Factories that stack sacks, crates and castings on pallets need a floor-standing, six-axis industrial robot arm for heavy loads. It replaces two people and a hoist at the end of a line, and works two or three shifts a day. System integrators buy it bare. They add their own gripper and their own control cabinet, and bolt it to foundations that they have already cast.

The arm must serve conveyors and pallets all round it, with no dead sector. When power fails it must hold its load, and it must know its position when power returns. Staff must be able to free a trapped load without the cabinet. It is moved between cells by lift truck.

The maker builds handling machinery and has a general machine shop. Its everyday lathe takes work up to 300 mm long; anything longer waits for a single heavy lathe.

| Need | Target or limit |
|---|---|
| Volume | 150 a year |
| Payload with gripper, taken at the tool flange | 210 kg |
| Reach, vertical axis to wrist centre | 2700 mm |
| Mass | at most 1250 kg |
| Turning about the vertical axis | at least ±180° |
| Roll of forearm and of tool | at least ±300° each |
| Speed, three arm axes / three wrist axes | at least 100 / 150 °/s |
| Repeatability | ±0.2 mm |
| Surrounding air | 5 to 40 °C |
| Cabinet supplies | six 380 V servo outputs, 24 V for brakes, 5 V for encoders |
| Floor | eight M24 anchors on a Ø920 circle, 7.5° to each side of the diagonals |
| Tool face | bolt pattern ISO 9409-1-125-6-M10 |
| Truck forks | up to 140 x 60 mm |

## Design

**What 210 kg asks of each joint**

1. *Load cases.* The load weighs 210 x 9.81 = 2060 N. I split the reach into 350 mm from J1 to J2, a link arm of 1155 and a forearm of 1200, with the flange 215 beyond the wrist centre. Stretched level, the load alone asks 2060 x 2.57 = 5.3 kN m of J2 and 2060 x 1.415 = 2.9 kN m of J3. With the arm's own weight I estimate 9.5 kN m at J2, to be confirmed by weighing.

2. *A plain serial arm.* A parallel linkage would keep the third drive low, but its extra bars sweep the space in which the elbow must fold. The serial arm puts the J3 drive in the elbow and leaves J2 the heavier duty.

**Holding up the arm at J2**

3. *A gas-loaded cylinder takes about two thirds of J2's load at full stretch.* Without it, J2 needs a motor of 9500 / (157 x 0.85) = 71 N m continuous, where the chosen one gives 48, and a reducer rated above 7000 N m.
   - Bore 60 and rod 35 leave 1865 mm². At 120 bar that pulls 22 kN.
   - Two 0.75 litre accumulators, precharged to 110 bar, hold 1.375 litres of gas at 120 bar. The 243 mm stroke takes 0.45 litre, so settled gas reaches about 179 bar and 33 kN.
   - At 85° of lean the rod's line passes 190 mm from J2: 33 x 0.19 = 6.3 kN m. The motor is left about 3.2. With J2 leaning back 50° and the forearm stretched out behind, the cylinder gives only 24 x 0.158 = 3.8 kN m, and the motor is left an estimated 4.5. The worst is J2 leaning 30° forward with the forearm level behind, where the gas adds to the load: 4.1 - 2.7 + 24 x 0.157 = 5.2.
   - A steel spring with the same forces has a rate of 45 N/mm and must be deflected some 735 mm. The pivots come as close as 586 to each other.
   - A quick move heats the gas to an estimated 242 bar, or 45 kN. A disc bursts at 330 bar.

**Six drives**

4. *Servo motors with two-stage cycloidal reducers.* At 2.7 m one arc minute is 0.8 mm, so lost motion decides repeatability. The reducers' own main bearings carry the joints, helped at J5 by a ball bearing in the far cheek. The cylinder pulls 176 mm to one side of the J2 reducer's bearings, which makes 45 x 0.176 = 7.9 kN m, so that reducer is ordered for 15 kN m of tilt. Rated torque is no more than motor x ratio x 0.85, nor than the reducer bears.

| Axis | Static need | Motor, ratio | Rated | Speed |
|---|---|---|---|---|
| J1 | inertia only | 35 N m, 149 | 4400 N m | 123 °/s |
| J2 | about 3200 N m ahead, up to 5200 behind | 48 N m, 157 | 6400 | 115 |
| J3 | 2900 from the load, about 4100 in all | 35 N m, 161 | 4500 | 112 |
| J4 | 2060 x 0.215 = 443 from the load | 11 N m, 129 | 1200 | 179 |
| J5 | 443 from the load | 11 N m, 137 | 1200 | 172 |
| J6 | none with a centred load | 11 N m, 105 | 620 | 219 |

**Turning the wrist without cables in it**

5. *The three wrist motors sit behind the elbow.* In the wrist, their 30 kg would add 30 x 9.81 x 1.2 = 350 N m to J3, and their cables would have to survive ±350° of roll. Behind J3 they balance part of the forearm.

6. *Three concentric shafts run forward:* tubes of 45/39 and 30/24, and a 15 mm bar. They turn at up to 4000 rpm. Alone, the 1118 mm bar would whirl near 1450 rpm and the inner tube near 4300. Two pairs of ball bearings in rubber sleeves steady them inside the outer tube, and I expect the set to stay clear up to 7000 rpm. Mitre gears and one belt in the wrist's cheek carry J5 and J6 round the corner.

**More than a full circle at J1**

7. *The end stop slides.* With a fixed stop, a 50 mm finger and a 32 mm blade meeting at 293 mm radius use up 16°, which leaves ±172° before any buffer. A blade that is dragged along a channel in the base allows ±185°, with its buffer touching at 186.5°.

**Links**

8. *Sand castings.* At 150 a year a pattern pays back against jigging and welding curved, closed links. Base, turntable, link arm and wrist are ductile iron. The forearm, which J3 must lift, is aluminium A356. Most walls are nominally 12 to 16 mm, the sides have draft, machined faces carry 3 mm of stock, and openings in the link arm's back serve both cores and cables. The base has two fork slots of 155 x 74.

**Power cuts and cables**

9. *Every motor has a spring-applied brake.* J2's holds 72 x 157 = 11.3 kN m, more than the whole 9.5 even if the gas is lost. A board behind the rear plate has six release buttons, fed with 24 V through the signal connector, and a cell that keeps the encoders' turn counts. A portable battery comes with each arm and plugs into that connector in the cabinet's place: two 12 V blocks of 7 Ah in series, behind a 10 A fuse. All six brakes together draw 6 A, so even half its charge lasts 3.5 / 6 = 0.58 h, or 35 minutes.

10. *The harness* enters at the rear, rises through a 70 mm bore on J1 and passes J2 and J3 in loops 620 and 1035 mm long. Five clamps and two split bushes hold it. It ends at the wrist motors.

**Making**
- Castings: milled on seats and joint faces, drilled in jigs.
- Round parts: turned, mostly under 300 mm. The long shafts are cut from precision tube and bright bar, and the piston rod from ground shafting, but the ends of all four, and of the cylinder's 386 mm barrel, still need the heavy lathe: 5 x 150 = 750 pieces a year.
- Plates: laser-cut. Brackets, manifolds and eyes: milled from solid. The edges of both are broken by some 0.5 mm before paint. The wrist's dome is spun, and the cover on the link arm's head is sintered in nylon.
- Cylinder: barrel, rear eye, manifolds and collar are welded, then honed. Sleeves and a sealed bush keep oil off the manifold and collar welds.
- Bought: motors, reducers, mitre gears, belts, bearings, seals, accumulators, connectors, the portable battery.

**Assembly and service**
1. Lay the sliding stop in the base; lower turntable, J1 reducer and striker onto it; close the box.
2. Fit cable tube and J1 motor; hang the link arm with its reducer; fit the J2 motor.
3. Add the forearm, then the wrist body while no head blocks the screwdriver.
4. Slide in the three shafts and plug the wrist drive onto them. It comes off as one module for a belt change.
5. Build up the wrist head; pin in the cylinder, bleed and charge it.
6. Lay the harness, fill the gear chambers and set each axis's zero with an 8 mm pin.

**Check against the brief**

| Target | Verdict |
|---|---|
| 210 kg | to be tested; rated torques cover the estimated static needs, but J3's by under a tenth, 4500 against 4100 N m, so the forearm must be weighed first |
| 2700 mm | met: J2 stops at 85°, so the reach with the forearm level is 350 + 1155 x sin 85° + 1200.7 = 2701; a link arm of 1150 would leave 2696 |
| 1250 kg | met, 1131 kg |
| ±180° | met, ±185° |
| Roll ±300° | met, ±350° on both |
| 100 / 150 °/s | met; slowest 112 / 172 |
| ±0.2 mm | to be tested; at 2.7 m it is 0.25 arc minute, so the reducers' lost motion must first be agreed with their supplier |
| 5 to 40 °C | to be tested cold; hot gas stays under the disc, at an estimated 268 bar at 55 °C |
| Cabinet supplies | met in number and voltage; buyers must confirm that their cabinet gives the currents: largest peak 63 A, on J2, with 6 A at 24 V and 1 A at 5 V |
| Load held in a power cut | met at rest, since each brake holds more than its joint's static need: J2 11.3 kN m against 9.5, J3 50 x 161 = 8.05 against 4.1, J4 and J5 over 2 against 0.44; stopping distance to be tested |
| Position kept in a power cut | to be tested: the board's cell keeps the turn counts, but its life is not yet proven |
| Freeing a load without the cabinet | to be tested: the release buttons need 24 V from outside, which the portable battery gives for 35 minutes with all six brakes held off. The release must be tried with it before the design is released; arm and load must be slung first, since a freed joint can drop, and the link arm tied down too, since without the load the gas pulls 6.3 kN m against the arm's own 4.2 and J2 can spring up |
| Two or three shifts a day | to be tested, once the lives of reducers, belts and cylinder welds are worked out |
| Floor anchors | met, Ø26 holes |
| Tool face | bolt pattern met; the rim is Ø141, not the standard's Ø160 |
| Forks | met, slots of 155 x 74 mm for forks of 140 x 60 |
| 150 a year | not shown: the processes suit it, but the heavy lathe's hours must be worked out; not costed |

**Trade-offs that I accept or must close**
- J3 has the least torque in hand. Each 100 mm that the load's centre lies ahead of the flange adds 206 N m. If the weighed forearm brings the need above 4500 N m, J3 must get a stronger drive.
- All six reducers are built to order; for J3 to J6, catalogue units of the same diameter are rated a quarter to a third lower. The supplier must confirm them.
- The reducer cases have 0.04 mm of play as drawn. Each case is therefore measured, and its seat is finished to fit.
- The link arm is some 90 mm thick through its stop wedges, and forearm and turntable have heavy places too. They need feeders, chills or cores before castings are ordered.
- The buffers stop an overrun at teaching speed or one that the brakes have slowed, not a full-speed crash. An arm that breaks through can strike people, so before release the stops of J1 to J3 must be strengthened, with metal buffers that crush, to hold full load at full speed, and tested. J1 has 5° of travel to spare for them and J2, for its reach, none: there the load alone, at 2.0 rad/s x 2.57 m = 5.1 m/s, brings 2.8 kJ, or some 90 kN over the 30 mm that a buffer yields, too much for any polyurethane that fits the gap.
- The model still has the weaker stops on J1 to J3, and its parts list lacks the portable battery.

design.py (build123d, millimetres) builds the pieces and their assembly, and ends with product, the parts list, where each made piece names the folder of its shop programs. Its other words: bodies: what moves as one, the first standing still; joins: how the copies of a body hold; joints: a tree, each at 0 in the pose drawn; stops: copies that meet at the end of a range; loops: pins that close a linkage; couples: gears, screws, belts and cables; followers: pushed along until they touch; cables: drawn only; order: each copy with the way it comes from, and how far; show: about six seconds of the product at work; stands: false if it is held, hung or bolted down; mounted: what a wall, door or bench holds; pushed: stays until it is moved on; yearly: how many are made in a year; spec: the ratings, loads, sizes and flows of such a product; drives: what moves each axis; tools: tool points with their payload; tolerances: datums, sizes and fits that matter, by piece. Part 1 of 5:

FILE: design.py
"""Six-axis industrial arm: 210 kg payload, 2700 mm reach, 1131 kg."""

import math
from bisect import bisect
from functools import cache
from itertools import accumulate
from typing import NamedTuple

from build123d import *


# ---------------------------------------------------------------- axes and pose
J2_OUT, J2_HIGH = 350, 650
LINK_LENGTH = 1155
J4_DROP, FOREARM_LENGTH = 41, 1200
FLANGE_OUT = 215
J2_LEAN, J3_RISE, J5_DOWN = 1, 5, 90

# Each link is drawn in its own frame; base and turntable share the floor's.
LINK = Pos(J2_OUT, 0, J2_HIGH) * Rot(0, J2_LEAN, 0)  # on J2, z toward J3
ARM = LINK * Pos(0, 0, LINK_LENGTH) * Rot(0, -J3_RISE, 0) * Pos(0, 0, -J4_DROP)  # under J3, x along J4
WRIST = ARM * Pos(FOREARM_LENGTH, 0, 0)  # at the wrist centre
HEAD = WRIST * Rot(0, J5_DOWN - 90, 0)  # the flange lies toward -z

UP, DOWN, NEAR, FAR, AHEAD, BACK = (0, 0, 1), (0, 0, -1), (0, -1, 0), (0, 1, 0), (1, 0, 0), (-1, 0, 0)
ON_FLOOR = (Align.CENTER, Align.CENTER, Align.MIN)
UNDER = (Align.CENTER, Align.CENTER, Align.MAX)

# Where two bodies of a casting meet, the pattern maker's fillet is left undrawn
STOCK = 3  # on the castings' machined faces
LEAD_IN = 0.5
RING_LEAD_IN = (1.2, 30)  # of a seat that an O-ring enters: how far it widens a side, and its angle
MASTER_PIN = 8  # each axis has a reamed hole and a hole or notch in the next link; this pin passes both in the mastering pose
PLAY = 0.04  # on a diameter; it comes off the shaft
BOND = 0.03  # the play that retaining compound fills
SEAT = 0.01  # on a diameter, tight at a bearing ring (k5, N7)
PIN_FIT = 0.02  # on a diameter: a diamond pin's shank is so much over (p6), and its head so much under (f7)

# ISO 4762 by thread: pitch, head, key, clearance hole, counterbore
METRIC = {3: (0.5, 5.5, 2.5, 3.4, 6.5), 4: (0.7, 7, 3, 4.5, 8), 5: (0.8, 8.5, 4, 5.5, 10), 6: (1, 10, 5, 6.6, 11), 8: (1.25, 13, 6, 9, 15),
          10: (1.5, 16, 8, 11, 18), 12: (1.75, 18, 10, 13.5, 20), 16: (2, 24, 14, 17.5, 26), 20: (2.5, 30, 17, 22, 33), 24: (3, 36, 19, 26, 40)}
TAP_DRILL = {3: 2.5, 4: 3.3, 5: 4.2, 6: 5, 8: 6.8, 10: 8.5, 12: 10.2, 16: 14, 20: 17.5, 24: 21}
# DIN 6885 by shaft: width, height, depth in the shaft, depth in the hub; the hollow 34 takes a small key of the low form
KEYS = {12: (4, 4, 2.5, 1.8), 19: (6, 6, 3.5, 2.8), 20: (6, 6, 3.5, 2.8), 25: (8, 7, 4, 3.3), 34: (6, 4, 2.5, 1.8), 35: (10, 8, 5, 3.3)}


def facing(origin, way, x=None):
    """A frame at origin whose z points that way."""
    return Plane(origin, x_dir=x or ((0, 1, 0) if way[0] else (1, 0, 0)), z_dir=way).location


def polar(radius, angle):
    return radius * math.cos(math.radians(angle)), radius * math.sin(math.radians(angle))


def circle_of(radius, count, start=0):
    return [polar(radius, start + 360 * k / count) for k in range(count)]


def three_groups(radius, count, step):
    """Bolts of a reducer's carrier, which stand between its three crankshafts."""
    return [polar(radius, 90 + 120 * g + step * (k - (count - 1) / 2)) for g in range(3) for k in range(count)]


class Bore(NamedTuple):
    """Round cuts that go down from the frame's XY plane. how: face, seat, sink (milled), drill, ream or tap."""

    how: str
    at: Location
    d: float
    depth: float
    spots: list = [(0, 0)]
    rough: float = 0  # the hole that is there before, or the island that a face leaves
    through: bool = False
    pitch: float = 0  # of a fine thread
    sealed: bool = False  # an O-ring enters this seat
    travel: float = 0  # a slot, whose ends lie so far to each side along y
    countersink: float = 0  # of a blind thread

    def within(self, place):
        return self._replace(at=place.inverse() * self.at)

    @property
    def lead(self):
        return self.pitch or METRIC[self.d][0]

    @property
    def core(self):
        return self.d - self.pitch if self.pitch else TAP_DRILL[self.d]

    @property
    def drilled(self):
        return self.depth if self.through else self.depth + 3 * self.lead


def face(at, d, inner=0, stock=STOCK, spots=((0, 0),)):
    """Takes the stock off a round face that ends up on the frame's XY plane."""
    return Bore("face", at * Pos(0, 0, stock), d, stock, list(spots), inner)


def master_hole(at, depth, through=False):
    return Bore("ream", at, MASTER_PIN, depth, through=through)


def plug_holes(places, depth):
    """For taper plugs M10 x 1 over a gear chamber."""
    return [bore for at in places for bore in (Bore("tap", at, 10, 13, pitch=1), Bore("drill", at, 6, depth, through=True))]


class Bolts(NamedTuple):
    """A set of socket screws. The frame lies on the joint face, z toward the heads."""

    at: Location
    spots: list
    size: int
    length: int
    grip: float

    def heads(self):
        return [self.at * Pos(x, y, self.grip) for x, y in self.spots]

    def tapped(self, through=0):
        return Bore("tap", self.at, self.size, through or self.length - self.grip + 2 * METRIC[self.size][0], self.spots, through=bool(through))

    def cleared(self, over=0):
        return Bore("drill", self.at * Pos(0, 0, self.grip + over), METRIC[self.size][3], self.grip + over, self.spots, through=True)

    def sunk(self, depth):
        return Bore("sink", self.at * Pos(0, 0, self.grip + depth), METRIC[self.size][4], depth, self.spots)


def clamp_bolt(origin, way, toward):
    """Holds a harness clamp, whose ring lies toward that side."""
    return Bolts(facing(origin, way, toward), [(0, 0)], 8, 16, 6)


def earth_bolt(place):
    """Holds an earth lug on a spot that is left bare."""
    return Bolts(place, [(0, 0)], 5, 6, 1)


class Dowel(NamedTuple):
    """A pin that stands half on each side of the frame's XY plane."""

    at: Location
    spots: list
    d: int
    length: int

    def places(self):
        return [self.at * Pos(x, y, -self.length / 2) for x, y in self.spots]

    def below(self):
        return Bore("ream", self.at, self.d, self.length / 2 + 1, self.spots)

    def above(self):
        return Bore("ream", self.at * Rot(180, 0, 0), self.d, self.length / 2 + 1, [(x, -y) for x, y in self.spots])


def broken(points):
    """Corners (r, z) or (r, z, chamfer) of a closed profile, with the chamfers laid in."""
    out = []
    for before, (r, z, *edge), after in zip(points[-1:] + points[:-1], points, points[1:] + points[:1]):
        for other in (before, after) if edge else ():
            share = edge[0] / math.dist(other[:2], (r, z))
            out.append((round(r + (other[0] - r) * share, 4), round(z + (other[1] - z) * share, 4)))
        if not edge:
            out.append((r, z))
    return out


def turned(points, at=Location()):
    """The solid of a profile (r, z) about the frame's z."""
    return revolve(Face(Wire.make_polygon([(r, 0, z) for r, z in broken(points)])), Axis.Z, mode=Mode.PRIVATE).solid().moved(at)


def cutter(bore):
    r, low = bore.d / 2, -bore.depth
    if bore.how == "tap" and not bore.through:
        mouth = [(bore.countersink / 2, 0), (r, r - bore.countersink / 2)] if bore.countersink else [(r, 0)]
        return turned([(0, 0), *mouth, (r, low), (bore.core / 2, low), (bore.core / 2, -bore.drilled), (0, -bore.drilled)])
    if bore.travel:
        return slab(hull((0, -bore.travel, r), (0, bore.travel, r)), DOWN, bore.depth)
    if bore.how == "seat":
        wide, angle = RING_LEAD_IN if bore.sealed else (LEAD_IN, 45)
        return turned([(0, 0), (r + wide, 0), (r, -wide / math.tan(math.radians(angle))), (r, low), (0, low)])
    inner = bore.rough / 2 if bore.how == "face" else 0
    return turned([(inner, 0), (r, 0), (r, low), (inner, low)])


def machine(bores):
    """Cuts the bores out of the part that is being built: first the milled ones, then the holes."""
    for kinds in (("face",), ("seat", "sink", "bore"), ("drill", "ream", "tap")):
        if tools := [cutter(b).moved(b.at * Pos(x, y)) for b in bores if b.how in kinds for x, y in b.spots]:
            add(tools, mode=Mode.SUBTRACT)


def rounded(corners, plane=Plane.XY):
    """A face inside corners (u, v) or (u, v, radius)."""
    edges, ends = [], []
    for before, (u, v, *radius), after in zip(corners[-1:] + corners[:-1], corners, corners[1:] + corners[:1]):
        corner = Vector(u, v)
        a, b = ((Vector(*p[:2]) - corner).normalized() for p in (before, after))
        half = math.radians(a.get_angle(b)) / 2
        run = radius[0] / math.tan(half) if radius else 0
        ends.append((corner + a * run, corner + b * run))
        if radius:
            edges.append(Edge.make_three_point_arc(ends[-1][0], corner + (a + b).normalized() * radius[0] * (1 / math.sin(half) - 1), ends[-1][1]))
    edges += [Edge.make_line(p[1], q[0]) for p, q in zip(ends, ends[1:] + ends[:1]) if (p[1] - q[0]).length > 1e-6]
    return plane * Face(Wire(edges))


def hull(first, second, plane=Plane.XY):
    """The face round two circles (u, v, r), as a belt lies."""
    (a, ra), (b, rb) = ((Vector(u, v), r) for u, v, r in (first, second))
    way = (b - a).normalized()
    left, right = (way.rotate(Axis.Z, s * math.degrees(math.acos((ra - rb) / (b - a).length))) for s in (1, -1))
    return plane * Face(Wire([Edge.make_three_point_arc(a + left * ra, a - way * ra, a + right * ra), Edge.make_line(a + right * ra, b + right * rb),
                              Edge.make_three_point_arc(b + right * rb, b + way * rb, b + left * rb), Edge.make_line(b + left * rb, a + left * ra)]))


def contour(plane, *runs):
    """A closed wire of runs that follow each other: two points are a line, three an arc, more a spline."""
    make = lambda p: Edge.make_line(*p) if len(p) == 2 else Edge.make_three_point_arc(*p) if len(p) == 3 else Edge.make_spline([Vector(q) for q in p], parameters=list(range(len(p))))
    return plane * Wire([make(run) for run in runs])


def sector(inner, outer, start, end):
    """The runs round a piece of a ring."""
    arcs = [[polar(r, a) for a in (start, (start + end) / 2, end)] for r in (inner, outer)]
    return [arcs[0][0], arcs[1][0]], arcs[1], [arcs[1][2], arcs[0][2]], arcs[0][::-1]


def flowing(plane, *runs):
    """As contour, but its splines go by their length."""
    return plane * Wire([Edge.make_line(*p) if len(p) == 2 else Edge.make_three_point_arc(*p) if len(p) == 3 else Edge.make_spline([Vector(q) for q in p]) for p in runs])


def across(y):
    """The plane at y, with u along x and v along z."""
    return Plane.XZ.offset(-y)


def slab(outline, way, depth):
    return Solid.extrude(outline if isinstance(outline, Face) else Face(outline), Vector(way) * depth)


def block(x0, x1, y0, y1, z0, z1):
    return Solid.make_box(x1 - x0, y1 - y0, z1 - z0, Plane((x0, y0, z0)))


def section(x, y0, y1, z0, z1, n):
    """A forearm's outline at x. n: 2 is an ellipse, 6 nearly square. Both halves lean in from y = 0, the parting."""
    middle, half, edges = (z0 + z1) / 2, (z1 - z0) / 2, []
    for wide in (y0, y1):
        lean = math.tan(math.radians(1.5)) * abs(wide)
        turns = [k * math.pi / 400 for k in range(401)]
        rise = [abs(math.sin(t)) ** (2 / n) if 0 < k < 400 else 0 for k, t in enumerate(turns)]
        fine = [Vector(x, wide * r, middle + (half - lean * r) * math.copysign(abs(math.cos(t)) ** (2 / n), math.cos(t))) for t, r in zip(turns, rise)]
        run = [0, *accumulate((b - a).length for a, b in zip(fine, fine[1:]))]
        spots = [(bisect(run, s := run[-1] * k / 16) - 1, s) for k in range(1, 16)]
        points = [fine[0], *(fine[i] + (fine[i + 1] - fine[i]) * ((s - run[i]) / (run[i + 1] - run[i])) for i, s in spots), fine[-1]]
        ways = [Vector(0, way * wide, -lean).normalized() * (run[-1] / 16) for way in (1, -1)]
        edges.append(Edge.make_spline(points, ways, parameters=list(range(17)), scale=False))
    return Wire(edges)


def body(rows, wall=0, count=14):
    """A smooth solid through rows (x, y0, y1, z0, z1, n), or with a wall the room in it. Sections are laid at even steps, on curves that never overshoot."""
    steps = [b[0] - a[0] for a, b in zip(rows, rows[1:])]
    rates = [[(v - u) / h for u, v in zip(a, b)] for a, b, h in zip(rows, rows[1:], steps)]
    slopes = [rates[0], *([2 * p * q / (p + q) if p * q > 0 else 0 for p, q in zip(a, b)] for a, b in zip(rates, rates[1:])), rates[-1]]
    wires = []
    for i in range(count):
        x = rows[0][0] + i * sum(steps) / (count - 1)
        k = min(bisect([r[0] for r in rows], x), len(steps)) - 1
        t, h = (x - rows[k][0]) / steps[k], steps[k]
        _, y0, y1, z0, z1, n = [(1 + 2 * t) * (1 - t) ** 2 * a + t * (1 - t) ** 2 * h * p + t * t * (3 - 2 * t) * b + t * t * (t - 1) * h * q for a, b, p, q in zip(rows[k], rows[k + 1], slopes[k], slopes[k + 1])]
        wires.append(section(x, y0 + wall, y1 - wall, z0 + wall, z1 - wall, n))
    return Solid.make_loft(wires)


# ---------------------------------------------------------------- motors and reducers
class Motor(NamedTuple):
    square: int
    length: int
    cap: int  # the square of the encoder's cap
    cap_length: int
    flange: int
    pilot: float
    bolt_circle: int
    bolt: int
    shaft: int
    shaft_length: int
    plug: int  # the thread of its power socket

    def bolts(self, at, length):
        return Bolts(at, circle_of(self.bolt_circle / 2, 4, 45), self.bolt, length, self.flange)


# Flanges of the 180 and 110 servo frames
MAIN_MOTOR = Motor(180, 300, 150, 70, 18, 114.3, 200, 12, 35, 58, 40)
J2_MOTOR = MAIN_MOTOR._replace(length=320, cap_length=90)
WRIST_MOTOR = Motor(110, 267, 104, 30, 10, 95, 130, 8, 19, 55, 23)
MOTOR_SHOULDER = 6  # of each shaft, ahead of the flange
MOTOR_RING = (133, 3)  # the O-ring under a motor that stands on a gear chamber: bore and cord


def motor_ring_groove(at):
    bore, cord = MOTOR_RING
    return Bore("face", at, bore + cord + 4, 0.8 * cord, rough=bore + cord - 4)


DECK = 232  # the base's top, where the J1 carrier stands
DRUM_R, DRUM_LOW, DRUM_SEAM = 258, 267, 352
TUB_FLOOR = 420
GEAR_MODULE, PINION_TEETH, CENTRE_TEETH = 2.5, 28, 112
J1_MOTOR_OUT = GEAR_MODULE * (PINION_TEETH + CENTRE_TEETH) / 2
CHEEK_NEAR, CHEEK_FAR, CHEEK_R = -56, 2, 240
HUB_FACE, J2_MOTOR_FACE = -135, 35
ELBOW_FACE, J3_SEAT, J3_MOTOR_FACE = -180, -140, 112
ARM_REAR, PLATE_THICK, NOSE_END = -175, 10, 920
J4_SEAT, J4_FACE = 898, 926
KNUCKLE_R, KNUCKLE_HALF = 68, 54
J5_SEAT, J6_SEAT, J6_FACE = -108, -182, -201

# A reducer's frame lies on its carrier's output face, z into the unit.
J1_AT = Pos(0, 0, DECK)
J2_AT = facing((J2_OUT, HUB_FACE, J2_HIGH), FAR)  # the case, on the turntable
J2_ON_LINK = facing((0, HUB_FACE, 0), FAR)
J3_AT = facing((0, ELBOW_FACE, J4_DROP), FAR)  # the case, in the forearm
J3_ON_LINK = facing((0, ELBOW_FACE, LINK_LENGTH), FAR)
J4_AT = facing((J4_FACE, 0, 0), BACK)
J4_ON_WRIST = Pos(-FOREARM_LENGTH, 0, 0) * J4_AT
J5_AT = facing((0, -KNUCKLE_HALF, 0), NEAR)
J6_AT = Pos(0, 0, J6_FACE)
FLIP = Rot(180, 0, 0)
J1_PILOT, J1_SPIGOT = 200, 450  # of carrier and case
J2_PILOT, J2_SPIGOT = 300, 344
J3_PILOT, J3_SPIGOT = 232, 248
J4_PILOT, J4_SPIGOT = 150, 190
J5_PILOT, J5_SPIGOT = 72, 152
J6_PILOT, J6_SPIGOT = 60, 128

WRIST_MOTOR_SPOTS = [(0, -80), polar(128, 26), (0, 80)]  # y and z of J4, J5 and J6
J1_MOTOR_AT = facing((-J1_MOTOR_OUT, 0, TUB_FLOOR), UP)
J2_MOTOR_AT = facing((J2_OUT, J2_MOTOR_FACE, J2_HIGH), FAR, BACK)
J3_MOTOR_AT = facing((0, J3_MOTOR_FACE, J4_DROP), FAR, BACK)
PLATE_AT = facing((ARM_REAR, 0, 0), AHEAD)  # the motor plate's front face; u is y and v is z
WRIST_MOTORS_AT = [facing((ARM_REAR - PLATE_THICK, y, z), BACK) for y, z in WRIST_MOTOR_SPOTS]

# Bolt sets, each in the frame of the link that it belongs to
# All are class 12.9 and torqued; those that go through into a gear chamber are set in thread sealant.
J1_CARRIER_BOLTS = Bolts(J1_AT * FLIP, three_groups(140, 4, 20), 16, 55, 30)
J1_CASE_BOLTS = Bolts(facing((0, 0, DRUM_SEAM), DOWN), circle_of(243, 18, 10), 12, 80, 60)
J2_CARRIER_BOLTS = Bolts(J2_ON_LINK, three_groups(108, 4, 20), 16, 140, 116)
J2_CASE_BOLTS = Bolts(facing((J2_OUT, CHEEK_NEAR, J2_HIGH), FAR), circle_of(191, 16, 11.25), 12, 75, 55)
J3_CARRIER_BOLTS = Bolts(J3_ON_LINK * FLIP, three_groups(78, 4, 24), 16, 55, 28)
J3_CASE_BOLTS = Bolts(facing((0, J3_SEAT, J4_DROP), NEAR), circle_of(136, 16, 11.25), 10, 35, 15)
J4_CASE_BOLTS = Bolts(facing((J4_SEAT, 0, 0), AHEAD), circle_of(108, 12, 15), 8, 25, 10)
J4_CARRIER_BOLTS = Bolts(J4_ON_WRIST, three_groups(56, 4, 24), 12, 100, 80)
J5_CARRIER_BOLTS = Bolts(J5_AT, [polar(49, 28 * k) for k in range(-5, 6)], 12, 90, 75)
J5_CASE_BOLTS = Bolts(facing((0, J5_SEAT, 0), NEAR), circle_of(85, 12, 15), 8, 25, 14)
J6_CASE_BOLTS = Bolts(facing((0, 0, J6_SEAT), DOWN), circle_of(71, 12, 15), 6, 20, 9)
FLANGE_BOLTS = Bolts(J6_AT * FLIP, circle_of(54, 12, 15), 8, 16, 5.5)
J1_MOTOR_BOLTS = MAIN_MOTOR.bolts(J1_MOTOR_AT, 35)
J2_MOTOR_BOLTS = J2_MOTOR.bolts(J2_MOTOR_AT, 35)
J3_MOTOR_BOLTS = MAIN_MOTOR.bolts(J3_MOTOR_AT, 40)
WRIST_MOTOR_BOLTS = [WRIST_MOTOR.bolts(at, 20) for at in WRIST_MOTORS_AT]

J1_DOWEL = Dowel(J1_AT, [polar(140, 30)], 12, 30)
J2_DOWEL = Dowel(J2_ON_LINK, [polar(108, 30)], 12, 30)
J3_DOWEL = Dowel(J3_ON_LINK, [polar(78, 90)], 12, 30)
J4_DOWEL = Dowel(J4_ON_WRIST, [polar(56, 30)], 8, 20)
J5_DOWEL = Dowel(J5_AT, [polar(56, 14)], 6, 16)
FLANGE_DOWEL = Dowel(J6_AT, [polar(52, 60)], 6, 12)

# Counterbalance: its frame lies on the rear pivot, x toward the rod's pin
BALANCER_Y = -240
PIVOT = (-436, 602)
ROD_PIN = (-200, 22)  # on the link arm
ROD_PIN_NOW = (LINK * Pos(ROD_PIN[0], BALANCER_Y, ROD_PIN[1])).position
PIVOT_NOW = Vector(PIVOT[0], BALANCER_Y, PIVOT[1])
BALANCER_LENGTH = (ROD_PIN_NOW - PIVOT_NOW).length
BALANCER = facing(PIVOT_NOW, (ROD_PIN_NOW - PIVOT_NOW).cross(Vector(FAR)).normalized().to_tuple(), (ROD_PIN_NOW - PIVOT_NOW).to_tuple())


# ---------------------------------------------------------------- base
FOOT_TOP, FOOT_PAD = 30, 4
FOOT_PLAN = [(380, 0), (416, 215), (420, 290), (365, 368), (280, 400), (205, 390)]  # one quarter
BASE_WALL = 15
FLANK_LOW = [(360, 0), (346, 98), (310, 186), (254, 268), (220, 330), (208, 388)]  # at the foot plate
FLANK_HIGH = [(252, 0), (243, 66), (212, 134), (146, 222), (90, 302), (64, 383)]  # at the deck
FLANK_LIE = [0, 18, 32, 40, 24, 0]  # the way that it looks at each point
FLARE, BLEND = (11, 44), 14  # how far out and how high it blends into the foot plate, and the radius of its edges
CROWN = [(243, DECK - 2), (420, 168)]  # r and z of the sloping top
FORK_SLOT = (195, 350, 72, 146)  # y from and to, z from and to
WINDOW_Z, WINDOW_SIZE = 114, (97, 42)  # its half axes
BOX_REAR, BOX_HALF, BOX_TOP, BOX_SHELF, BOX_SWEEP = -420, 172, 310, 234, 326
BOX_WALL, BOX_DRAFT = 25, 1.5
ANCHOR_R, ANCHOR_SPREAD = 460, 7.5
ANCHORS = [polar(ANCHOR_R, 45 + 90 * k + s * ANCHOR_SPREAD) for k in range(4) for s in (1, -1)]
PANEL_X, PANEL_Z, PANEL_SIZE, PANEL_THICK = -422, 140, (300, 160), 5
PANEL_AT = facing((PANEL_X, 0, PANEL_Z), BACK, NEAR)  # u is -y, v is z
GASKET_GAP, GASKET_THICK = 4, 6  # spacers keep the gap, and squeeze the foam by a third
PANEL_BOLTS = Bolts(PANEL_AT, [(u, v) for u in (-138, 0, 138) for v in (-69, 69)], 6, 16, GASKET_GAP + PANEL_THICK)
LID_THICK = 5
LID_BOLTS = Bolts(Pos(0, 0, BOX_TOP), [(x, s * (BOX_HALF - 13)) for x in (-398, -305) for s in (1, -1)], 5, 12, LID_THICK)
DRAG_X, DRAG_FLOOR, DRAG_CHANNEL = -355, BOX_SHELF - 12, (54, 284, 9)  # the channel of the J1 stop: x and y, and its corners
J1_MASTER = polar(DRUM_R, 100)
BASE_BOSS_Z = 177  # under the deck
BASE_CLAMP_BOLT, BASE_EARTH_BOLT = clamp_bolt((-205, 48, BASE_BOSS_Z), DOWN, NEAR), earth_bolt(facing((-205, 76, BASE_BOSS_Z), DOWN, BACK))
FOOT_HOLES = Bore("drill", Pos(0, 0, FOOT_TOP), 9, FOOT_TOP, [polar(476, s * 49) for s in (1, -1)], through=True)
BASE_BORES = [
    face(facing((0, 0, 0), DOWN), 232, spots=circle_of(ANCHOR_R - 5, 4, 45)),
    J1_CARRIER_BOLTS.sunk(5),
    face(J1_AT, 474, J1_PILOT - 8),
    Bore("seat", J1_AT, J1_PILOT, 36, rough=J1_PILOT - 2 * STOCK),
    J1_CARRIER_BOLTS.cleared(),
    J1_DOWEL.below(),
    Bore("sink", facing((0, 0, 0), DOWN), 26, FOOT_TOP + 1, ANCHORS),  # for M24 anchors
    Bore("ream", Pos(0, 0, FOOT_TOP), 25, FOOT_TOP, circle_of(ANCHOR_R, 4, 45), through=True),
    FOOT_HOLES,
    Bore("tap", Pos(0, 0, 220), 24, 42, [(0, s * 290) for s in (1, -1)]),  # for lifting eyes
    Bore("sink", Pos(*J1_MASTER, DECK), 16, 11),
    master_hole(Pos(*J1_MASTER, DECK - 11), 16, through=True),
    LID_BOLTS.tapped(),
    PANEL_BOLTS.tapped(),
    BASE_CLAMP_BOLT.tapped(),
    BASE_EARTH_BOLT.tapped(),
]


def all_round(quarter):
    """The four mirror images of a run from the x axis toward the y axis, in order."""
    return [[(sx * x, sy * y) for x, y in quarter[::sx * sy]] for sx, sy in ((1, 1), (-1, 1), (-1, -1), (1, -1))]


def base_skirt(wall=0):
    """The cone with its two buttresses, under the sloping top."""
    wires = []
    for z in (-11, DECK + 10) if wall else range(FOOT_TOP - 4, DECK + 12, 12):
        t = (z - FOOT_TOP) / (DECK - FOOT_TOP)
        flare = 0 if wall else FLARE[0] * max(0, 1 - (z - FOOT_TOP) / FLARE[1]) ** 3
        quarter = [(a + (c - a) * t + flare * math.cos(lie) - 1.2 * wall * (1 - 0.08 * k), b + (d - b) * t + flare * math.sin(lie) - wall * k / 5)
                   for k, ((a, b), (c, d), lie) in enumerate(zip(FLANK_LOW, FLANK_HIGH, map(math.radians, FLANK_LIE)))]
        q1, q2, q3, q4 = all_round(quarter)
        wires.append(contour(Plane.XY.offset(z), q4 + q1[1:], [q1[-1], q2[0]], q2 + q3[1:], [q3[-1], q4[0]]))
    (r0, z0), (r1, z1) = CROWN
    roof = [(0, 197), (r0 - 5, 197), (r0 + 12, z0 - 22), (r1 + 100, z1 - 52)] if wall else [(0, DECK + STOCK), (r0 - 8, DECK + STOCK), (r0 - 7, z0), (r0, z0), (r1 + 100, z1 - 35)]
    skirt = (Solid.make_loft(wires) & turned([(0, -50), *roof, (r1 + 100, -50)], Rot(0, 0, 180))).solid()
    flanks = skirt.faces().filter_by(GeomType.BSPLINE).sort_by(Axis.X)
    return skirt if wall else skirt.fillet(BLEND, [e for f in (flanks[0], flanks[-1]) for e in f.edges() if e.center().Z > 2 * FOOT_TOP])


def fork_slot(side, more=0):
    y0, y1, z0, z1 = FORK_SLOT
    corners = [(side * y, z, 8 + more) for y, z in ((y0 - more, z0 - more), (y1 + more, z0 - more), (y1 + more, z1 + more), (y0 - more, z1 + more))]
    return slab(rounded(corners, Plane.YZ.offset(-400)), AHEAD, 800)


@cache
def base_outside():
    q1, q2, q3, q4 = all_round(FOOT_PLAN)
    runs = [[q4[-2], q1[0], q1[1]], q1[1:], [q1[-1], q2[0]], q2[:-1], [q2[-2], (BOX_REAR + 2, BOX_HALF - 20)], [(BOX_REAR + 2, BOX_HALF - 20), (BOX_REAR + 2, 20 - BOX_HALF)],
            [(BOX_REAR + 2, 20 - BOX_HALF), q3[1]], q3[1:], [q3[-1], q4[0]], q4[:-1]]
    with BuildPart() as part:
        add(Solid.make_loft([flowing(Plane.XY.offset(z), *[[(x * less, y * less) for x, y in run] for run in runs]) for z, less in ((FOOT_PAD, 1), (FOOT_TOP, 0.998))], ruled=True))
        fillet(part.edges().group_by(Axis.Z)[-1], 3)
        with BuildSketch(Plane.XY.offset(-STOCK)):
            add(Face(flowing(Plane.XY, *runs)))
            with PolarLocations(ANCHOR_R - 5, 4, 45):
                pads = Circle(112, mode=Mode.PRIVATE)
            add(pads, mode=Mode.INTERSECT)
        extrude(amount=STOCK + FOOT_PAD)
        add(base_skirt())
        with BuildSketch(Plane.XY.offset(FOOT_PAD)):
            add(rounded([(BOX_REAR, -BOX_HALF - 2, 8), (-200, -BOX_HALF - 2), (-200, BOX_HALF + 2), (BOX_REAR, BOX_HALF + 2, 8)]))
        box = extrude(amount=BOX_TOP - FOOT_PAD, taper=1, mode=Mode.PRIVATE)
        add(box - turned([(0, DECK - 12), (CROWN[0][0] + 6, DECK - 12), (CROWN[0][0] + 12, BOX_SHELF), (BOX_SWEEP - 2, BOX_SHELF), (BOX_SWEEP, BOX_TOP), (0, BOX_TOP)]))
        with BuildSketch(Plane.XY.offset(BOX_TOP)):
            half = BOX_HALF - BOX_WALL
            add(rounded([(BOX_REAR + 14, -half, 12), (-250, -half), (-250, half), (BOX_REAR + 14, half, 12)]))
        extrude(amount=BOX_SHELF - BOX_TOP, taper=BOX_DRAFT, mode=Mode.SUBTRACT)
        with BuildSketch(Plane(PANEL_AT)):
            RectangleRounded(*PANEL_SIZE, 10)
        extrude(amount=-12)
    return part.part


@cache
def base_slots():
    """The slots for a lift truck's forks, and the windows into them."""
    with BuildPart() as part:
        for side in (1, -1):
            add(fork_slot(side))
            for y, less in ((330, 4), (400, -1)):
                with BuildSketch(across(side * y)):
                    with Locations((0, WINDOW_Z)):
                        Ellipse(*(half - less for half in WINDOW_SIZE))
            loft()
    return part.part


@cache
def base_room():
    with BuildPart() as part:
        add(base_skirt(BASE_WALL))
        add([fork_slot(side, BASE_WALL - 2) for side in (1, -1)], mode=Mode.SUBTRACT)
        add([block(-400, 400, y, y + 100, FORK_SLOT[2] - BASE_WALL + 2, 300) for y in (-410, 310)], mode=Mode.SUBTRACT)
        add([turned([(0, 140), (24, 140), (24, 230), (0, 230)], Pos(0, side * 290)) for side in (1, -1)], mode=Mode.SUBTRACT)
        add(slab(rounded([(BOX_REAR + 20, 23 - BOX_HALF, 12), (-200, 23 - BOX_HALF), (-200, BOX_HALF - 23), (BOX_REAR + 20, BOX_HALF - 23, 12)], Plane.XY.offset(-11)), UP, 206))
        add(slab(rounded([(BOX_REAR + 20, 23 - BOX_HALF, 12), (-275, 23 - BOX_HALF, 12), (-275, BOX_HALF - 23, 12), (BOX_REAR + 20, BOX_HALF - 23, 12)], Plane.XY.offset(195)), UP, DRAG_FLOOR - 16 - 195))
        add(slab(hull(*[(b.at.position.X, b.at.position.Y, 14) for b in (BASE_CLAMP_BOLT, BASE_EARTH_BOLT)], Plane.XY.offset(BASE_BOSS_Z)), UP, 30), mode=Mode.SUBTRACT)
        add(turned([(0, 180), (J1_PILOT / 2 - STOCK, 180), (J1_PILOT / 2 - STOCK, DECK + 20), (0, DECK + 20)]))
        with BuildSketch(Plane(PANEL_AT).offset(10)):
            RectangleRounded(PANEL_SIZE[0] - 46, PANEL_SIZE[1] - 44, 12)
        extrude(amount=-45)
    return part.part


def make_base():
    with BuildPart() as part:
        add(base_outside())
        add(base_room(), mode=Mode.SUBTRACT)
        add(base_slots(), mode=Mode.SUBTRACT)
        with BuildSketch(Plane.XY.offset(DRAG_FLOOR)):
            with Locations((DRAG_X, 0)):
                RectangleRounded(*DRAG_CHANNEL)
        extrude(amount=BOX_SHELF - DRAG_FLOOR, mode=Mode.SUBTRACT)
        machine(BASE_BORES)
    return part.part


# ---------------------------------------------------------------- turntable
TUB_WALL = 16
TUB_NEAR = [(-470, -192), (-400, -190), (-280, -177), (-170, -162), (-40, -136), (40, -98), (100, -64), (150, -44)]  # x and y
TUB_FAR = [(170, -6), (110, 62), (0, 122), (-150, 134), (-300, 126), (-420, 102), (-482, 50), (-499, -40), (-499, -130), (-492, -175), (-470, -192)]
TUB_TOP = [(190, 850), (120, 790), (50, 738), (-10, 706), (-130, 676), (-240, 664), (-350, 662), (-440, 664)]  # x and z
TUB_BELLY = [(-505, 580), (-447, 528), (-390, 488), (-334, 455), (-200, 392), (-150, 370)]
KEEL = 44  # how much lower the belly hangs in the middle
TUB_MOUTH = ((-318, 5, 84), (-175, 2, 100), (-12, 4, 86))  # x, y and r of its three circles
PLATEAU = ((100, -62, 454), (0.04, 0.28))  # a point on it, and its slopes along x and y
CHEEK_RUN = [(562, 560), (528, 522), (470, 476), (395, 434), (325, 404), (235, 372)]
EAR = [(150, 760), (92, 752), (62, 800, 40), (52, 862, 26), (240, 846)]
PIVOT_FACE = -204
PIVOT_AT = facing((PIVOT[0], PIVOT_FACE, PIVOT[1]), NEAR)
PIVOT_PIN_D, PIVOT_DEPTH = 50, 40
PIVOT_BOLT = Bolts(PIVOT_AT * Pos(0, 0, -PIVOT_DEPTH), [(0, 0)], 16, 100, 76)
TUB_PADS = [(-395, -190, 528), (-280, -177, 459)]
NAME_PAD = [(-39, 377, 100, 38), (-96, 369, 40, 18)]  # x, z, length and height of the pad and of its tail
CHEEK_AT = facing((J2_OUT, CHEEK_NEAR, J2_HIGH), NEAR)
J2_STOP_R, J2_LUGS = 227, [(-8, 14.5), (187.5, 202)]  # the end stops' radius, and their degrees from and to
J2_LUG = (211, 237, 38)  # radii, and how far it stands off the cheek
J2_DOG = (101, 136)  # where the link arm's buffers end, in degrees
J2_MASTER = polar(J2_STOP_R, sum(J2_DOG) / 2)
CHEEK_CLAMP_BOLT = clamp_bolt((J2_OUT - 18, CHEEK_FAR, J2_HIGH + 222), FAR, AHEAD)
J2_CABLE_WAY = (10, 560, 35)  # x, z and r in the tub's far wall
CABLE_TUBE_D = 80
TUBE_BOLTS = Bolts(Pos(0, 0, TUB_FLOOR), circle_of(50, 4, 45), 5, 16, 8)
J1_PLUGS = Bore("tap", Pos(0, 0, TUB_FLOOR), 10, 26, [(-52, 72), (-52, -66)], through=True, pitch=1)  # grease and vent
TUB_DRAINS = Bore("drill", Pos(0, 0, TUB_FLOOR + 16), 9, 60, [(-304, s * 35) for s in (1, -1)], through=True)
J2_PLUGS = Bore("tap", J2_MOTOR_AT, 10, 29, [(0, 106), (0, -106)], through=True, pitch=1)
TURNTABLE_BORES = [
    face(J1_CASE_BOLTS.at, 2 * DRUM_R + 8, J1_SPIGOT - 12),
    Bore("seat", J1_CASE_BOLTS.at, J1_SPIGOT, 10, rough=J1_SPIGOT - 2 * STOCK, sealed=True),
    J1_CASE_BOLTS.tapped(),
    face(J1_MOTOR_AT, 222, 100),
    motor_ring_groove(J1_MOTOR_AT),
    face(Pos(0, 0, TUB_FLOOR), 124, 66),
    face(Pos(0, 0, TUB_FLOOR), 22, spots=J1_PLUGS.spots),
    TUB_DRAINS,
    Bore("seat", J1_MOTOR_AT, MAIN_MOTOR.pilot, 27, rough=108),
    Bore("seat", Pos(0, 0, TUB_FLOOR), CABLE_TUBE_D, 27, rough=74, sealed=True),
    J1_MOTOR_BOLTS.tapped(through=26)._replace(spots=[p for p in J1_MOTOR_BOLTS.spots if p[0] > 0]),
    J1_MOTOR_BOLTS.tapped()._replace(spots=[p for p in J1_MOTOR_BOLTS.spots if p[0] < 0]),
    TUBE_BOLTS.tapped(),
    J1_PLUGS,
    face(CHEEK_AT, 413, J2_SPIGOT - 12),
    Bore("seat", CHEEK_AT, J2_SPIGOT, 18, rough=J2_SPIGOT - 2 * STOCK, sealed=True),
    J2_CASE_BOLTS.sunk(30),
    J2_CASE_BOLTS.cleared(),
    face(J2_MOTOR_AT, 262, 100),
    motor_ring_groove(J2_MOTOR_AT),
    Bore("seat", J2_MOTOR_AT, J2_MOTOR.pilot, 30, rough=108),
    J2_MOTOR_BOLTS.tapped(through=29),
    J2_PLUGS,
    CHEEK_CLAMP_BOLT.tapped(through=CHEEK_FAR - CHEEK_NEAR),
    face(PIVOT_AT, 126),
    Bore("seat", PIVOT_AT, PIVOT_PIN_D, PIVOT_DEPTH),
    PIVOT_BOLT.tapped(),
    master_hole(facing((J2_OUT + J2_MASTER[0], CHEEK_FAR, J2_HIGH + J2_MASTER[1]), FAR), CHEEK_FAR - CHEEK_NEAR, through=True),
]


def tub_plan(wall=0):
    outline = flowing(Plane.XY.offset(300), TUB_NEAR, [TUB_NEAR[-1], TUB_FAR[0]], TUB_FAR)
    if wall:
        shrunk = lambda run: [(p + n * wall).to_tuple()[:2] for p, n in zip((Vector(*q) for q in run), ((Vector(*b) - Vector(*a)).normalized().rotate(Axis.Z, 90) for a, b in zip([run[0], *run], [*run[1:], run[-1]])))]
        near, far = shrunk(TUB_NEAR[1:-1]), shrunk(TUB_FAR[1:-2])
        outline = flowing(Plane.XY.offset(300), near, [near[-1], (132, -24)], [(132, -24), far[0]], far, [far[-1], (-477, -168)], [(-477, -168), near[0]])
    return slab(outline, UP, 600)


def tub_side(wall=0):
    """The tub seen from the side: its top leans off the parting, and its belly hangs like a boat's."""
    wires = []
    for y in (-220, 0, 220):
        top = [(x, z - wall - abs(y) * 0.025) for x, z in TUB_TOP]
        belly = [(x + wall / 2, z + wall - (KEEL + 16) * (y == 0) * min(1, (z - 340) / 70) + 16 * min(1, (z - 340) / 70)) for x, z in TUB_BELLY]
        rear = [top[-1], (-486 + wall + abs(y) * 0.02, top[-1][1] - 22), belly[0]]
        wires.append(contour(across(y), top, rear, belly, [belly[-1], (190, belly[-1][1])], [(190, belly[-1][1]), top[0]]))
    return Solid.make_loft(wires, ruled=True)


def under_plateau(wall=0):
    (x, y, z), (dx, dy) = PLATEAU
    near = Plane((x, y, z - wall), z_dir=(-dx, -dy, 1))
    far = Plane((x, -y, z - wall), z_dir=(-dx, dy, 1))
    return [Box(900, 900, 300, align=ON_FLOOR, mode=Mode.PRIVATE).solid().moved(p.location) for p in (near, far)]


def scoop(wall=0):
    """The hollow for the lower accumulator."""
    return Solid.make_loft([hull((-250, 592, r + wall), (-120, 560, r + 30 + wall), across(y + wall)).outer_wire() for y, r in ((-158, 24), (-196, 62))], ruled=True)


@cache
def turntable_outside():
    with BuildPart() as part:
        with BuildSketch(Plane.XZ):
            add(Face(flowing(Plane.XY, [(0, DRUM_SEAM - STOCK), (DRUM_R, DRUM_SEAM - STOCK)], [(DRUM_R, DRUM_SEAM - STOCK), (DRUM_R, DRUM_SEAM + 10)],
                             [(DRUM_R, DRUM_SEAM + 10), (248, 400), (190, 470)], [(190, 470), (0, 470)], [(0, 470), (0, DRUM_SEAM - STOCK)])))
        revolve(axis=Axis.Z)
        add(under_plateau(), mode=Mode.SUBTRACT)
        add(tub_plan() & tub_side())
        # the cheek that carries J2, with the ear for a sling
        wires = []
        for y, less in ((CHEEK_NEAR, 2), (CHEEK_FAR, 0)):
            rim = [(J2_OUT + x, J2_HIGH + z) for x, z in (polar(CHEEK_R - less, a) for a in (170, 90, -4))]
            run = [rim[-1], *[(x - less, z + less) for x, z in CHEEK_RUN]]
            wires.append(contour(across(y), rim, run, [run[-1], (70, run[-1][1])], [(70, run[-1][1]), rim[0]]))
        add(Solid.make_loft(wires, ruled=True))
        with BuildSketch(across(CHEEK_FAR - 2)):
            add(rounded(EAR))
        extrude(amount=48, dir=NEAR, taper=2)
        add(turned([(0, -10), (207, -10), (206, STOCK), (0, STOCK)], CHEEK_AT))
        add(turned([(0, -40), (179, -40), (178, -28), (128, 0), (127, STOCK), (0, STOCK)], J2_MOTOR_AT))
        # the beam under the link arm's hub, the lugs that stop J2, the name plate's pad
        add(Solid.make_loft([rounded([(-30, z0), (y, z0 + 8, r), (y, z1 - 4, r), (-30, z1)], Plane.YZ.offset(x)).outer_wire() for x, y, z0, z1, r in ((120, -182, 372, 440, 26), (318, -92, 394, 446, 19))], ruled=True))
        add([slab(contour(Plane(CHEEK_AT).offset(-6), *sector(*J2_LUG[:2], *angles)), NEAR, J2_LUG[2] + 6) for angles in J2_LUGS])
        for x, z, length, high in NAME_PAD:
            with BuildSketch(across(-DRUM_R - 1)):
                with Locations((x, z)):
                    RectangleRounded(length, high, 5)
            extrude(amount=60, dir=FAR, taper=-2)
        add(turned([(0, -70), (60, -70), (58, STOCK), (0, STOCK)], PIVOT_AT))
        add([turned([(0, -12), (17, -12), (15, 9), (0, 9)], facing(p, NEAR)) for p in TUB_PADS])
        add(scoop(), mode=Mode.SUBTRACT)
    return part.part


@cache
def turntable_tub():  # the room for the J1 motor and the cables
    with BuildPart() as part:
        add(tub_plan(TUB_WALL) & tub_side(TUB_WALL))
        add(block(-600, 300, -300, 300, 300, TUB_FLOOR - 2), mode=Mode.SUBTRACT)
        add(turned([(0, -90), (22, -90), (25, -56), (38, -48), (42, 0), (0, 0)], PIVOT_AT), mode=Mode.SUBTRACT)
        add(scoop(TUB_WALL - 2), mode=Mode.SUBTRACT)
        add(turned([(0, -90), (212, -90), (212, 90), (0, 90)], CHEEK_AT), mode=Mode.SUBTRACT)
        add(turned([(0, -2), (120, -2), (120, 380), (0, 380)], J1_MOTOR_AT))
        with BuildSketch(Plane(J1_MOTOR_AT).offset(-2)):
            RectangleRounded(MAIN_MOTOR.square + 10, MAIN_MOTOR.square + 10, 16)
        extrude(amount=382)
        add([turned([(0, -5), (r + 1, -5), (r, STOCK), (0, STOCK)], Pos(x, y, TUB_FLOOR)) for x, y, r in ((-J1_MOTOR_OUT, 0, 110), (0, 0, 60), *[(*p, 9) for p in J1_PLUGS.spots])], mode=Mode.SUBTRACT)
        add([slab(hull(a, b, Plane.XY.offset(600)), UP, 200) for a, b in zip(TUB_MOUTH, TUB_MOUTH[1:])])
        add(turned([(0, 40), (J2_CABLE_WAY[2], 40), (J2_CABLE_WAY[2], 150), (0, 150)], facing((J2_CABLE_WAY[0], 0, J2_CABLE_WAY[1]), FAR)))
        add([turned([(0, -30), (r, -30), (r, 10), (0, 10)], at) for r, at in ((54, J1_MOTOR_AT), (37, Pos(0, 0, TUB_FLOOR)))])
    return part.part


@cache
def turntable_chambers():  # the gear chambers of J1 and J2, and the pivot pin's seat
    with BuildPart() as part:
        r = J1_SPIGOT / 2 - STOCK
        add(turned([(0, DRUM_SEAM - 20), (r, DRUM_SEAM - 20), (r, 368), (r - 6, 392), (r - 14, TUB_FLOOR - 26), (0, TUB_FLOOR - 26)]))
        add((turned([(0, 380), (202, 380), (202, 430), (185, 448), (0, 448)]) & block(148, 300, -118, 118, 300, 500)) - under_plateau(TUB_WALL))  # lightens the cheek's root
        add(slab(rounded([(170, -112, 15), (290, -72, 15), (290, -18, 15), (170, -18, 15)], Plane.XY.offset(406)), UP, 22))
        add(turned([(0, STOCK - PIVOT_DEPTH), (21, STOCK - PIVOT_DEPTH), (22, 10), (0, 10)], PIVOT_AT))
        r = J2_SPIGOT / 2 - STOCK
        add(turned([(0, 20), (r, 20), (r, -54), (150, -62), (54, -62), (54, -110), (0, -110)], CHEEK_AT))
    return part.part


def make_turntable():
    with BuildPart() as part:
        add(turntable_outside())
        add(turntable_tub(), mode=Mode.SUBTRACT)
        add(turntable_chambers(), mode=Mode.SUBTRACT)
        machine(TURNTABLE_BORES)
    return part.part


# ---------------------------------------------------------------- link arm
LINK_FACE, LINK_BACK, LINK_WALL = -345, -175, 14
LINK_STATIONS = [0, 45, 105, 175, 280, 400, 550, 700, 880, 1005, 1085, LINK_LENGTH]
LINK_HALF_WIDTHS = {  # at each y
    -350: [190, 180, 167, 155, 141, 128, 116, 111, 112, 124, 136, 141],
    -290: [199, 195, 181, 165, 148, 133, 120, 116, 119, 133, 146, 152],
    -230: [205, 205, 192, 173, 152, 135, 121, 117, 120, 135, 149, 156],
    -170: [209, 213, 201, 179, 153, 129, 112, 105, 109, 127, 146, 155],
    -110: [208, 216, 208, 183, 148, 114, 92, 82, 86, 108, 136, 148],
}
LINK_SWELL = [(-126, 60), (-128, 170), (-140, 290), (-165, 420), (LINK_BACK, 540)]  # y and z of its back, toward the hub
ELBOW_DOME_R, ELBOW_DOME_Z, ELBOW_DOME_FLAT = 850, 814, 162  # the sphere over the elbow, and the circle in which it meets the flat face
CROWN_R, CROWN_Z, CROWN_TILT = 600, 90, 9.4  # the cylinder that rounds the foot off
ARCH = {-350: [(-225, -52), (-170, -30), (-136, 10), (-96, 46), (0, 82), (110, 80), (168, 56), (204, 34), (245, 0)],
        -190: [(-225, -52), (-168, -32), (-130, -2), (-88, 20), (0, 20), (100, 14), (152, 4), (200, -20), (245, -52)]}
HUB_R, HUB_FLAT_R, HUB_OUTER = 185, 152, -190
LUG_R, FORK_GAP, PIN_RECESS, ROD_PIN_D = 60, 42, -283, 40

COVER_R, COVER_FLOOR, COVER_HOLE, COVER_LEDGE = 98, -208, 90, -188
LINK_WINDOWS = [(0, 262, 124, 72), (0, 880, 110, 72)]  # x, z, length and width; for the cores and the cables
BRACKET_HOLES = [(s * 15, z) for z in (215, 878) for s in (1, -1)]
J3_STOP_R, J3_DOG = 196, (-112.5, -82.5)


class Dog(NamedTuple):
    """A wedge on the link arm's back, with a buffer on each flank; they meet their stops square, 1.5 degrees past the range."""

    z: int  # of its axis
    r: int
    angles: tuple  # of the buffers' faces
    buffer: tuple  # diameter and length
    tip: int  # y
    plinth: int  # y
    pad: int  # the y up to which the wall under it is thickened

    def frame(self, y):
        """x points from the axis through the dog, z toward its tip."""
        u, v = polar(1, sum(self.angles) / 2)
        return facing((0, y, self.z), FAR, (u, 0, v))

    def span(self):
        (d, length), (c, s) = self.buffer, polar(1, (self.angles[1] - self.angles[0]) / 2)
        return [round(self.r * c + length * s + side * d / 2) for side in (-1, 1)]

    def solid(self, low, high, wider=0, deeper=0):
        c, s = polar(1, (self.angles[1] - self.angles[0]) / 2)
        flank = [(u + side * deeper, (u * s - self.buffer[1]) / c + wider) for u, side in zip(self.span(), (-1, 1))]
        return slab(rounded([*flank, *[(u, -v) for u, v in flank[::-1]]], Plane(self.frame(low))), FAR, high - low)

    def bolts(self):
        (d, length), ends = self.buffer, [(polar(self.r, a), polar(1, a + side * 90)) for a, side in zip(self.angles, (-1, 1))]
        return [Bolts(facing((x - u * length, self.tip - d / 2, self.z + z - v * length), (u, 0, v), FAR), [(0, 0)], 6, 12, 4) for (x, z), (u, v) in ends]


# The buffers give 30 and 20 before their screws' heads stand free
DOGS = [Dog(0, J2_STOP_R, J2_DOG, (36, 40), -66, -108, -156), Dog(LINK_LENGTH, J3_STOP_R - 2, J3_DOG, (40, 30), -107, -151, -198)]
STOP_BOLTS = [bolts for dog in DOGS for bolts in dog.bolts()]
# The harness climbs the link arm's back to this post, and so crosses the turntable's sling ear only beyond its reach.
CLAMP_POST = (51, 75, -170, -115, 388, 412)  # x, y and z, each from and to
LINK_CLAMP_BOLTS = [clamp_bolt((63, CLAMP_POST[3], 400), FAR, BACK), clamp_bolt((48, LINK_BACK, 790), FAR, BACK)]
LINK_EARTH_BOLT = earth_bolt(facing((66, LINK_BACK, 890), FAR, BACK))
PIN_AT = facing((ROD_PIN[0], PIN_RECESS, ROD_PIN[1]), NEAR)
PIN_SET_Y, PIN_SET_ANGLE = -190, 165
PIN_SET_AT = Pos(ROD_PIN[0], PIN_SET_Y, ROD_PIN[1]) * Rot(0, 90 - PIN_SET_ANGLE, 0)
LINK_BORES = [
    Bore("seat", J2_ON_LINK * Pos(0, 0, 10), J2_PILOT, 10, rough=150),
    J2_CARRIER_BOLTS.tapped(),
    Bore("seat", J3_ON_LINK * Pos(0, 0, 5), J3_PILOT, 5, rough=80),
    Bore("sink", J3_ON_LINK, COVER_HOLE + 14, ELBOW_FACE - COVER_LEDGE, rough=84),
    Bore("sink", J3_ON_LINK * Pos(0, 0, COVER_LEDGE - ELBOW_FACE), COVER_HOLE, 24, rough=84),
    J2_DOWEL.below(),
    J3_DOWEL.below(),
    Bore("sink", facing((ROD_PIN[0], -120, ROD_PIN[1]), FAR), 56, 30, rough=30),
    Bore("tap", PIN_SET_AT * Pos(0, 0, LUG_R + 2), 12, 45, through=True),
    Bore("sink", PIN_AT * Pos(0, 0, 32), 74, 32, rough=60),
    Bore("bore", PIN_AT, 72, 8, rough=30),
    Bore("bore", PIN_AT * Pos(0, 0, -8), ROD_PIN_D, 125, rough=30),
    face(facing((0, COVER_FLOOR, LINK_LENGTH), NEAR), 186, 80),
    J3_CARRIER_BOLTS.cleared(),
    *[bolts.tapped() for bolts in (*STOP_BOLTS, LINK_CLAMP_BOLTS[0])],
    *[bolts.tapped(through=LINK_WALL) for bolts in (LINK_CLAMP_BOLTS[1], LINK_EARTH_BOLT)],
    master_hole(facing((J2_MASTER[0], DOGS[0].tip, J2_MASTER[1]), FAR), 12),
    master_hole(DOGS[1].frame(STOP_BOLTS[2].at.position.Y) * facing((DOGS[1].span()[1], 0, 0), AHEAD), DOGS[1].buffer[0], through=True),
    Bore("tap", facing((0, LINK_FACE, 0), NEAR), 6, LINK_WALL, BRACKET_HOLES, through=True),
]


def dome_ball(wall=0):
    centre = LINK_FACE + math.sqrt(ELBOW_DOME_R**2 - ELBOW_DOME_FLAT**2)
    return Solid.make_sphere(ELBOW_DOME_R - wall, Plane((0, centre, ELBOW_DOME_Z), x_dir=FAR, z_dir=AHEAD))


def link_dome(wall=0):
    """All that lies outside the dome over the elbow."""
    return block(-250, 250, -400, -100, ELBOW_DOME_Z + 40, 1400) - dome_ball(wall)


def link_shell(wall=0):
    """The beam, lofted across y, with its flat face and back."""
    wires = []
    for y, halves in LINK_HALF_WIDTHS.items():
        side = [(w - wall, z) for w, z in zip(halves, LINK_STATIONS)]
        other, head = [(-w, z) for w, z in side[::-1]], halves[-1] - wall
        wires.append(contour(across(y), side, [side[-1], (0, LINK_LENGTH + head), other[0]], other, [other[-1], (0, -135 + wall), side[0]]))
    back = [(y - wall, z) for y, z in LINK_SWELL]
    side_view = flowing(Plane.YZ.offset(-300), [(LINK_FACE + wall, -200), (back[0][0], -200)], [(back[0][0], -200), back[0]], back, [back[-1], (back[-1][0], 1400)],
                        [(back[-1][0], 1400), (LINK_FACE + wall, 1400)], [(LINK_FACE + wall, 1400), (LINK_FACE + wall, -200)])
    return Solid.make_loft(wires) & slab(side_view, AHEAD, 600)


def link_crown(wall=0):
    """All that lies outside the crown at the foot."""
    axis = Pos(0, LINK_FACE, CROWN_Z) * Rot(CROWN_TILT, 0, 0) * Pos(0, CROWN_R, -500) * Rot(0, 0, 90)
    return block(-300, 300, -400, -100, -250, 330) - Solid.make_cylinder(CROWN_R - wall, 1000).moved(axis)


def link_arch(wall=0):
    wires = [contour(across(y + (wall if y == HUB_OUTER else 0)), run := [(x - wall * (x < -100), z + wall) for x, z in points], [run[-1], (245, -250)], [(245, -250), (run[0][0], -250)], [(run[0][0], -250), run[0]]) for y, points in ARCH.items()]
    return Solid.make_loft(wires, ruled=True)


def cover_recess(less=0):
    return turned([(0, -COVER_FLOOR + STOCK), (COVER_R - 4 - less, -COVER_FLOOR + STOCK), (COVER_R - less, -COVER_FLOOR + 7), (COVER_R - less, 360), (0, 360)], facing((0, 0, LINK_LENGTH), NEAR))


@cache
def link_outside():
    with BuildPart() as part:
        add(link_shell())
        with BuildSketch(across(-140)):  # the lug for the counterbalance
            add(hull((*ROD_PIN, LUG_R + 2), (-70, 150, 92)))
        extrude(amount=215, dir=NEAR, taper=1)
        add(block(-300, 300, -400, LINK_FACE, -200, 400), mode=Mode.SUBTRACT)
        add([link_dome(), link_crown()], mode=Mode.SUBTRACT)
        add(link_arch(), mode=Mode.SUBTRACT)
        add(turned([(0, 10), (HUB_R + 1, 10), (HUB_R, -14), (HUB_FLAT_R, HUB_OUTER - HUB_FACE - 1), (0, HUB_OUTER - HUB_FACE - 1)], J2_ON_LINK))
        with BuildSketch(across(-112)):  # the lug on the hub
            with Locations(polar(198, -47)):
                SlotOverall(44, 30, rotation=43)
        extrude(amount=24, dir=NEAR, taper=-3)
        add([block(*CLAMP_POST), *[dog.solid(dog.pad, dog.plinth, 16) for dog in DOGS]])
        add([dog.solid(dog.plinth, dog.tip) for dog in DOGS])
    return part.part


@cache
def link_fork():
    """The gap in which the counterbalance's rod eye swings."""
    x, z = ROD_PIN
    corners = [(x - 75, z + 200), (x + 48, z + 12, 48), (x + 70, z - 130), (x - 140, z - 130), (x - 140, z + 200)]
    return slab(rounded(corners, across(BALANCER_Y - FORK_GAP / 2)), FAR, FORK_GAP)


@cache
def link_room():
    with BuildPart() as part:
        add(link_shell(LINK_WALL))
        add([link_dome(LINK_WALL), link_crown(LINK_WALL)], mode=Mode.SUBTRACT)
        add(link_arch(LINK_WALL + 4), mode=Mode.SUBTRACT)
        add(turned([(0, 30), (205, 30), (150, -44), (0, -44)], J2_ON_LINK), mode=Mode.SUBTRACT)
        add([block(-300, 150, -200, -100, -200, 42), block(150, 300, -200, -100, -200, -2)], mode=Mode.SUBTRACT)
        add(slab(hull((*ROD_PIN, 66), (-250, 130, 66), across(-360)), FAR, 360 + BALANCER_Y + FORK_GAP / 2 + LINK_WALL), mode=Mode.SUBTRACT)
        add(turned([(0, -190), (44, -190), (44, 0), (0, 0)], PIN_AT), mode=Mode.SUBTRACT)
        add(slab(hull((0, LINK_LENGTH, COVER_R + 18), (0, LINK_LENGTH + 150, 240), across(-360)), FAR, 260), mode=Mode.SUBTRACT)
        add([dog.solid(dog.pad, dog.tip, 26, 14) for dog in DOGS], mode=Mode.SUBTRACT)
        for x, z, length, width in LINK_WINDOWS:
            with BuildSketch(across(-230)):
                with Locations((x, z)):
                    SlotOverall(length, width, rotation=90)
            extrude(amount=130, dir=FAR)
    return part.part


def link_reliefs():
    """Cast hollows inside both bolt rings and at the rod's pin."""
    seat = J2_PILOT / 2 - STOCK
    return [turned([(0, 20), (seat, 20), (seat, STOCK), (80, STOCK), (78, -8), (62, -30), (0, -30)], J2_ON_LINK), turned([(0, 20), (42, 20), (42, -40), (0, -40)], J3_ON_LINK),
            turned([(0, 50), (34, 50), (33, -5), (17, -5), (17, -136), (25, -136), (25, -170), (0, -170)], PIN_AT),
            turned([(0, -22), (11, -22), (15, 20), (0, 20)], J2_ON_LINK * Pos(-146, -8))]


def make_link_arm():
    with BuildPart() as part:
        add(link_outside())
        add([link_room(), link_fork(), cover_recess(), *link_reliefs()], mode=Mode.SUBTRACT)
        machine(LINK_BORES)
    return part.part


# ---------------------------------------------------------------- forearm
ARM_WALL = 12
# x, y from and to, z from and to, fullness
ARM_BOX = [(-165, -100, 100, -152, 180, 7), (-90, -102, 102, -150, 198, 6), (0, -102, 102, -146, 204, 6), (137, -98, 98, -139, 186, 6),
           (260, -88, 88, -131, 141, 6), (385, -74, 74, -121, 124, 5), (520, -58, 58, -112, 115, 4), (640, -44, 44, -100, 102, 3)]
ARM_TUBE = [(170, -78, 78, -36, 40, 4), (235, -98, 98, -46, 52, 4), (340, -119, 119, -76, 76, 3), (440, -122, 122, -102, 100, 2.3), (540, -122, 122, -118, 119, 2),
            (640, -122, 122, -122, 122, 2), (760, -123, 123, -124, 124, 2), (850, -114, 114, -114, 114, 2)]
ARM_FLAT, NOSE_R, NOSE_FROM = 116, 117, 790
ARM_RIB, RIB_HALF, RIB_ROOT = [(226, 106), (300, ARM_FLAT), (420, ARM_FLAT)], 34, (70, 44)  # x and y along each side, half its height, and y and z of its root
BOSS_R, BOSS_FACE = 157, -170
STOP_PAD = (-16, 36, 218, -146)  # from and to in degrees about J3, outer radius, y
TOP_LUGS = [(-151, 224), (213, 210)]  # x and top, clear of the milled rear face
PLATE_PLAN = [(-102, -154, 26), (102, -154, 26), (102, -22, 20), (188, -8, 22), (188, 122, 22), (102, 140, 10), (102, 176, 26), (-102, 176, 26)]  # y and z
PLATE_ROOM = [(-78, -132, 20), (80, -132, 20), (80, -4, 20), (165, 12, 20), (165, 103, 20), (80, 120, 12), (80, 152, 20), (-78, 152, 20)]
PLATE_BOLTS = Bolts(PLATE_AT * FLIP, [(y, -z) for y, z in ((-89, -125), (-89, -30), (-89, 55), (-89, 148), (0, 163), (90, 150), (178, 82), (178, 30), (90, -40), (90, -125))], 8, 25, PLATE_THICK)
PLATE_DOWELS = Dowel(PLATE_AT, [(-89, -80), (135, 119)], 8, 16)
TIP_ROOMS = [(head.position.Y, -head.position.Z) for bolts in WRIST_MOTOR_BOLTS for head in bolts.heads() if head.position.Y > 150 or head.position.Z < -120]  # for the motor screws over the rim
HOSE_SEAT = -97
HOSE_BOLTS, SPARE_HOSE_BOLTS = (Bolts(facing((285, s * HOSE_SEAT, 84), (0, -s, 0)), [(-30, 0), (30, 0)], 8, 20, 6) for s in (1, -1))
HOSE_THREADS = [bolts.tapped(through=32) for bolts in (HOSE_BOLTS, SPARE_HOSE_BOLTS)]
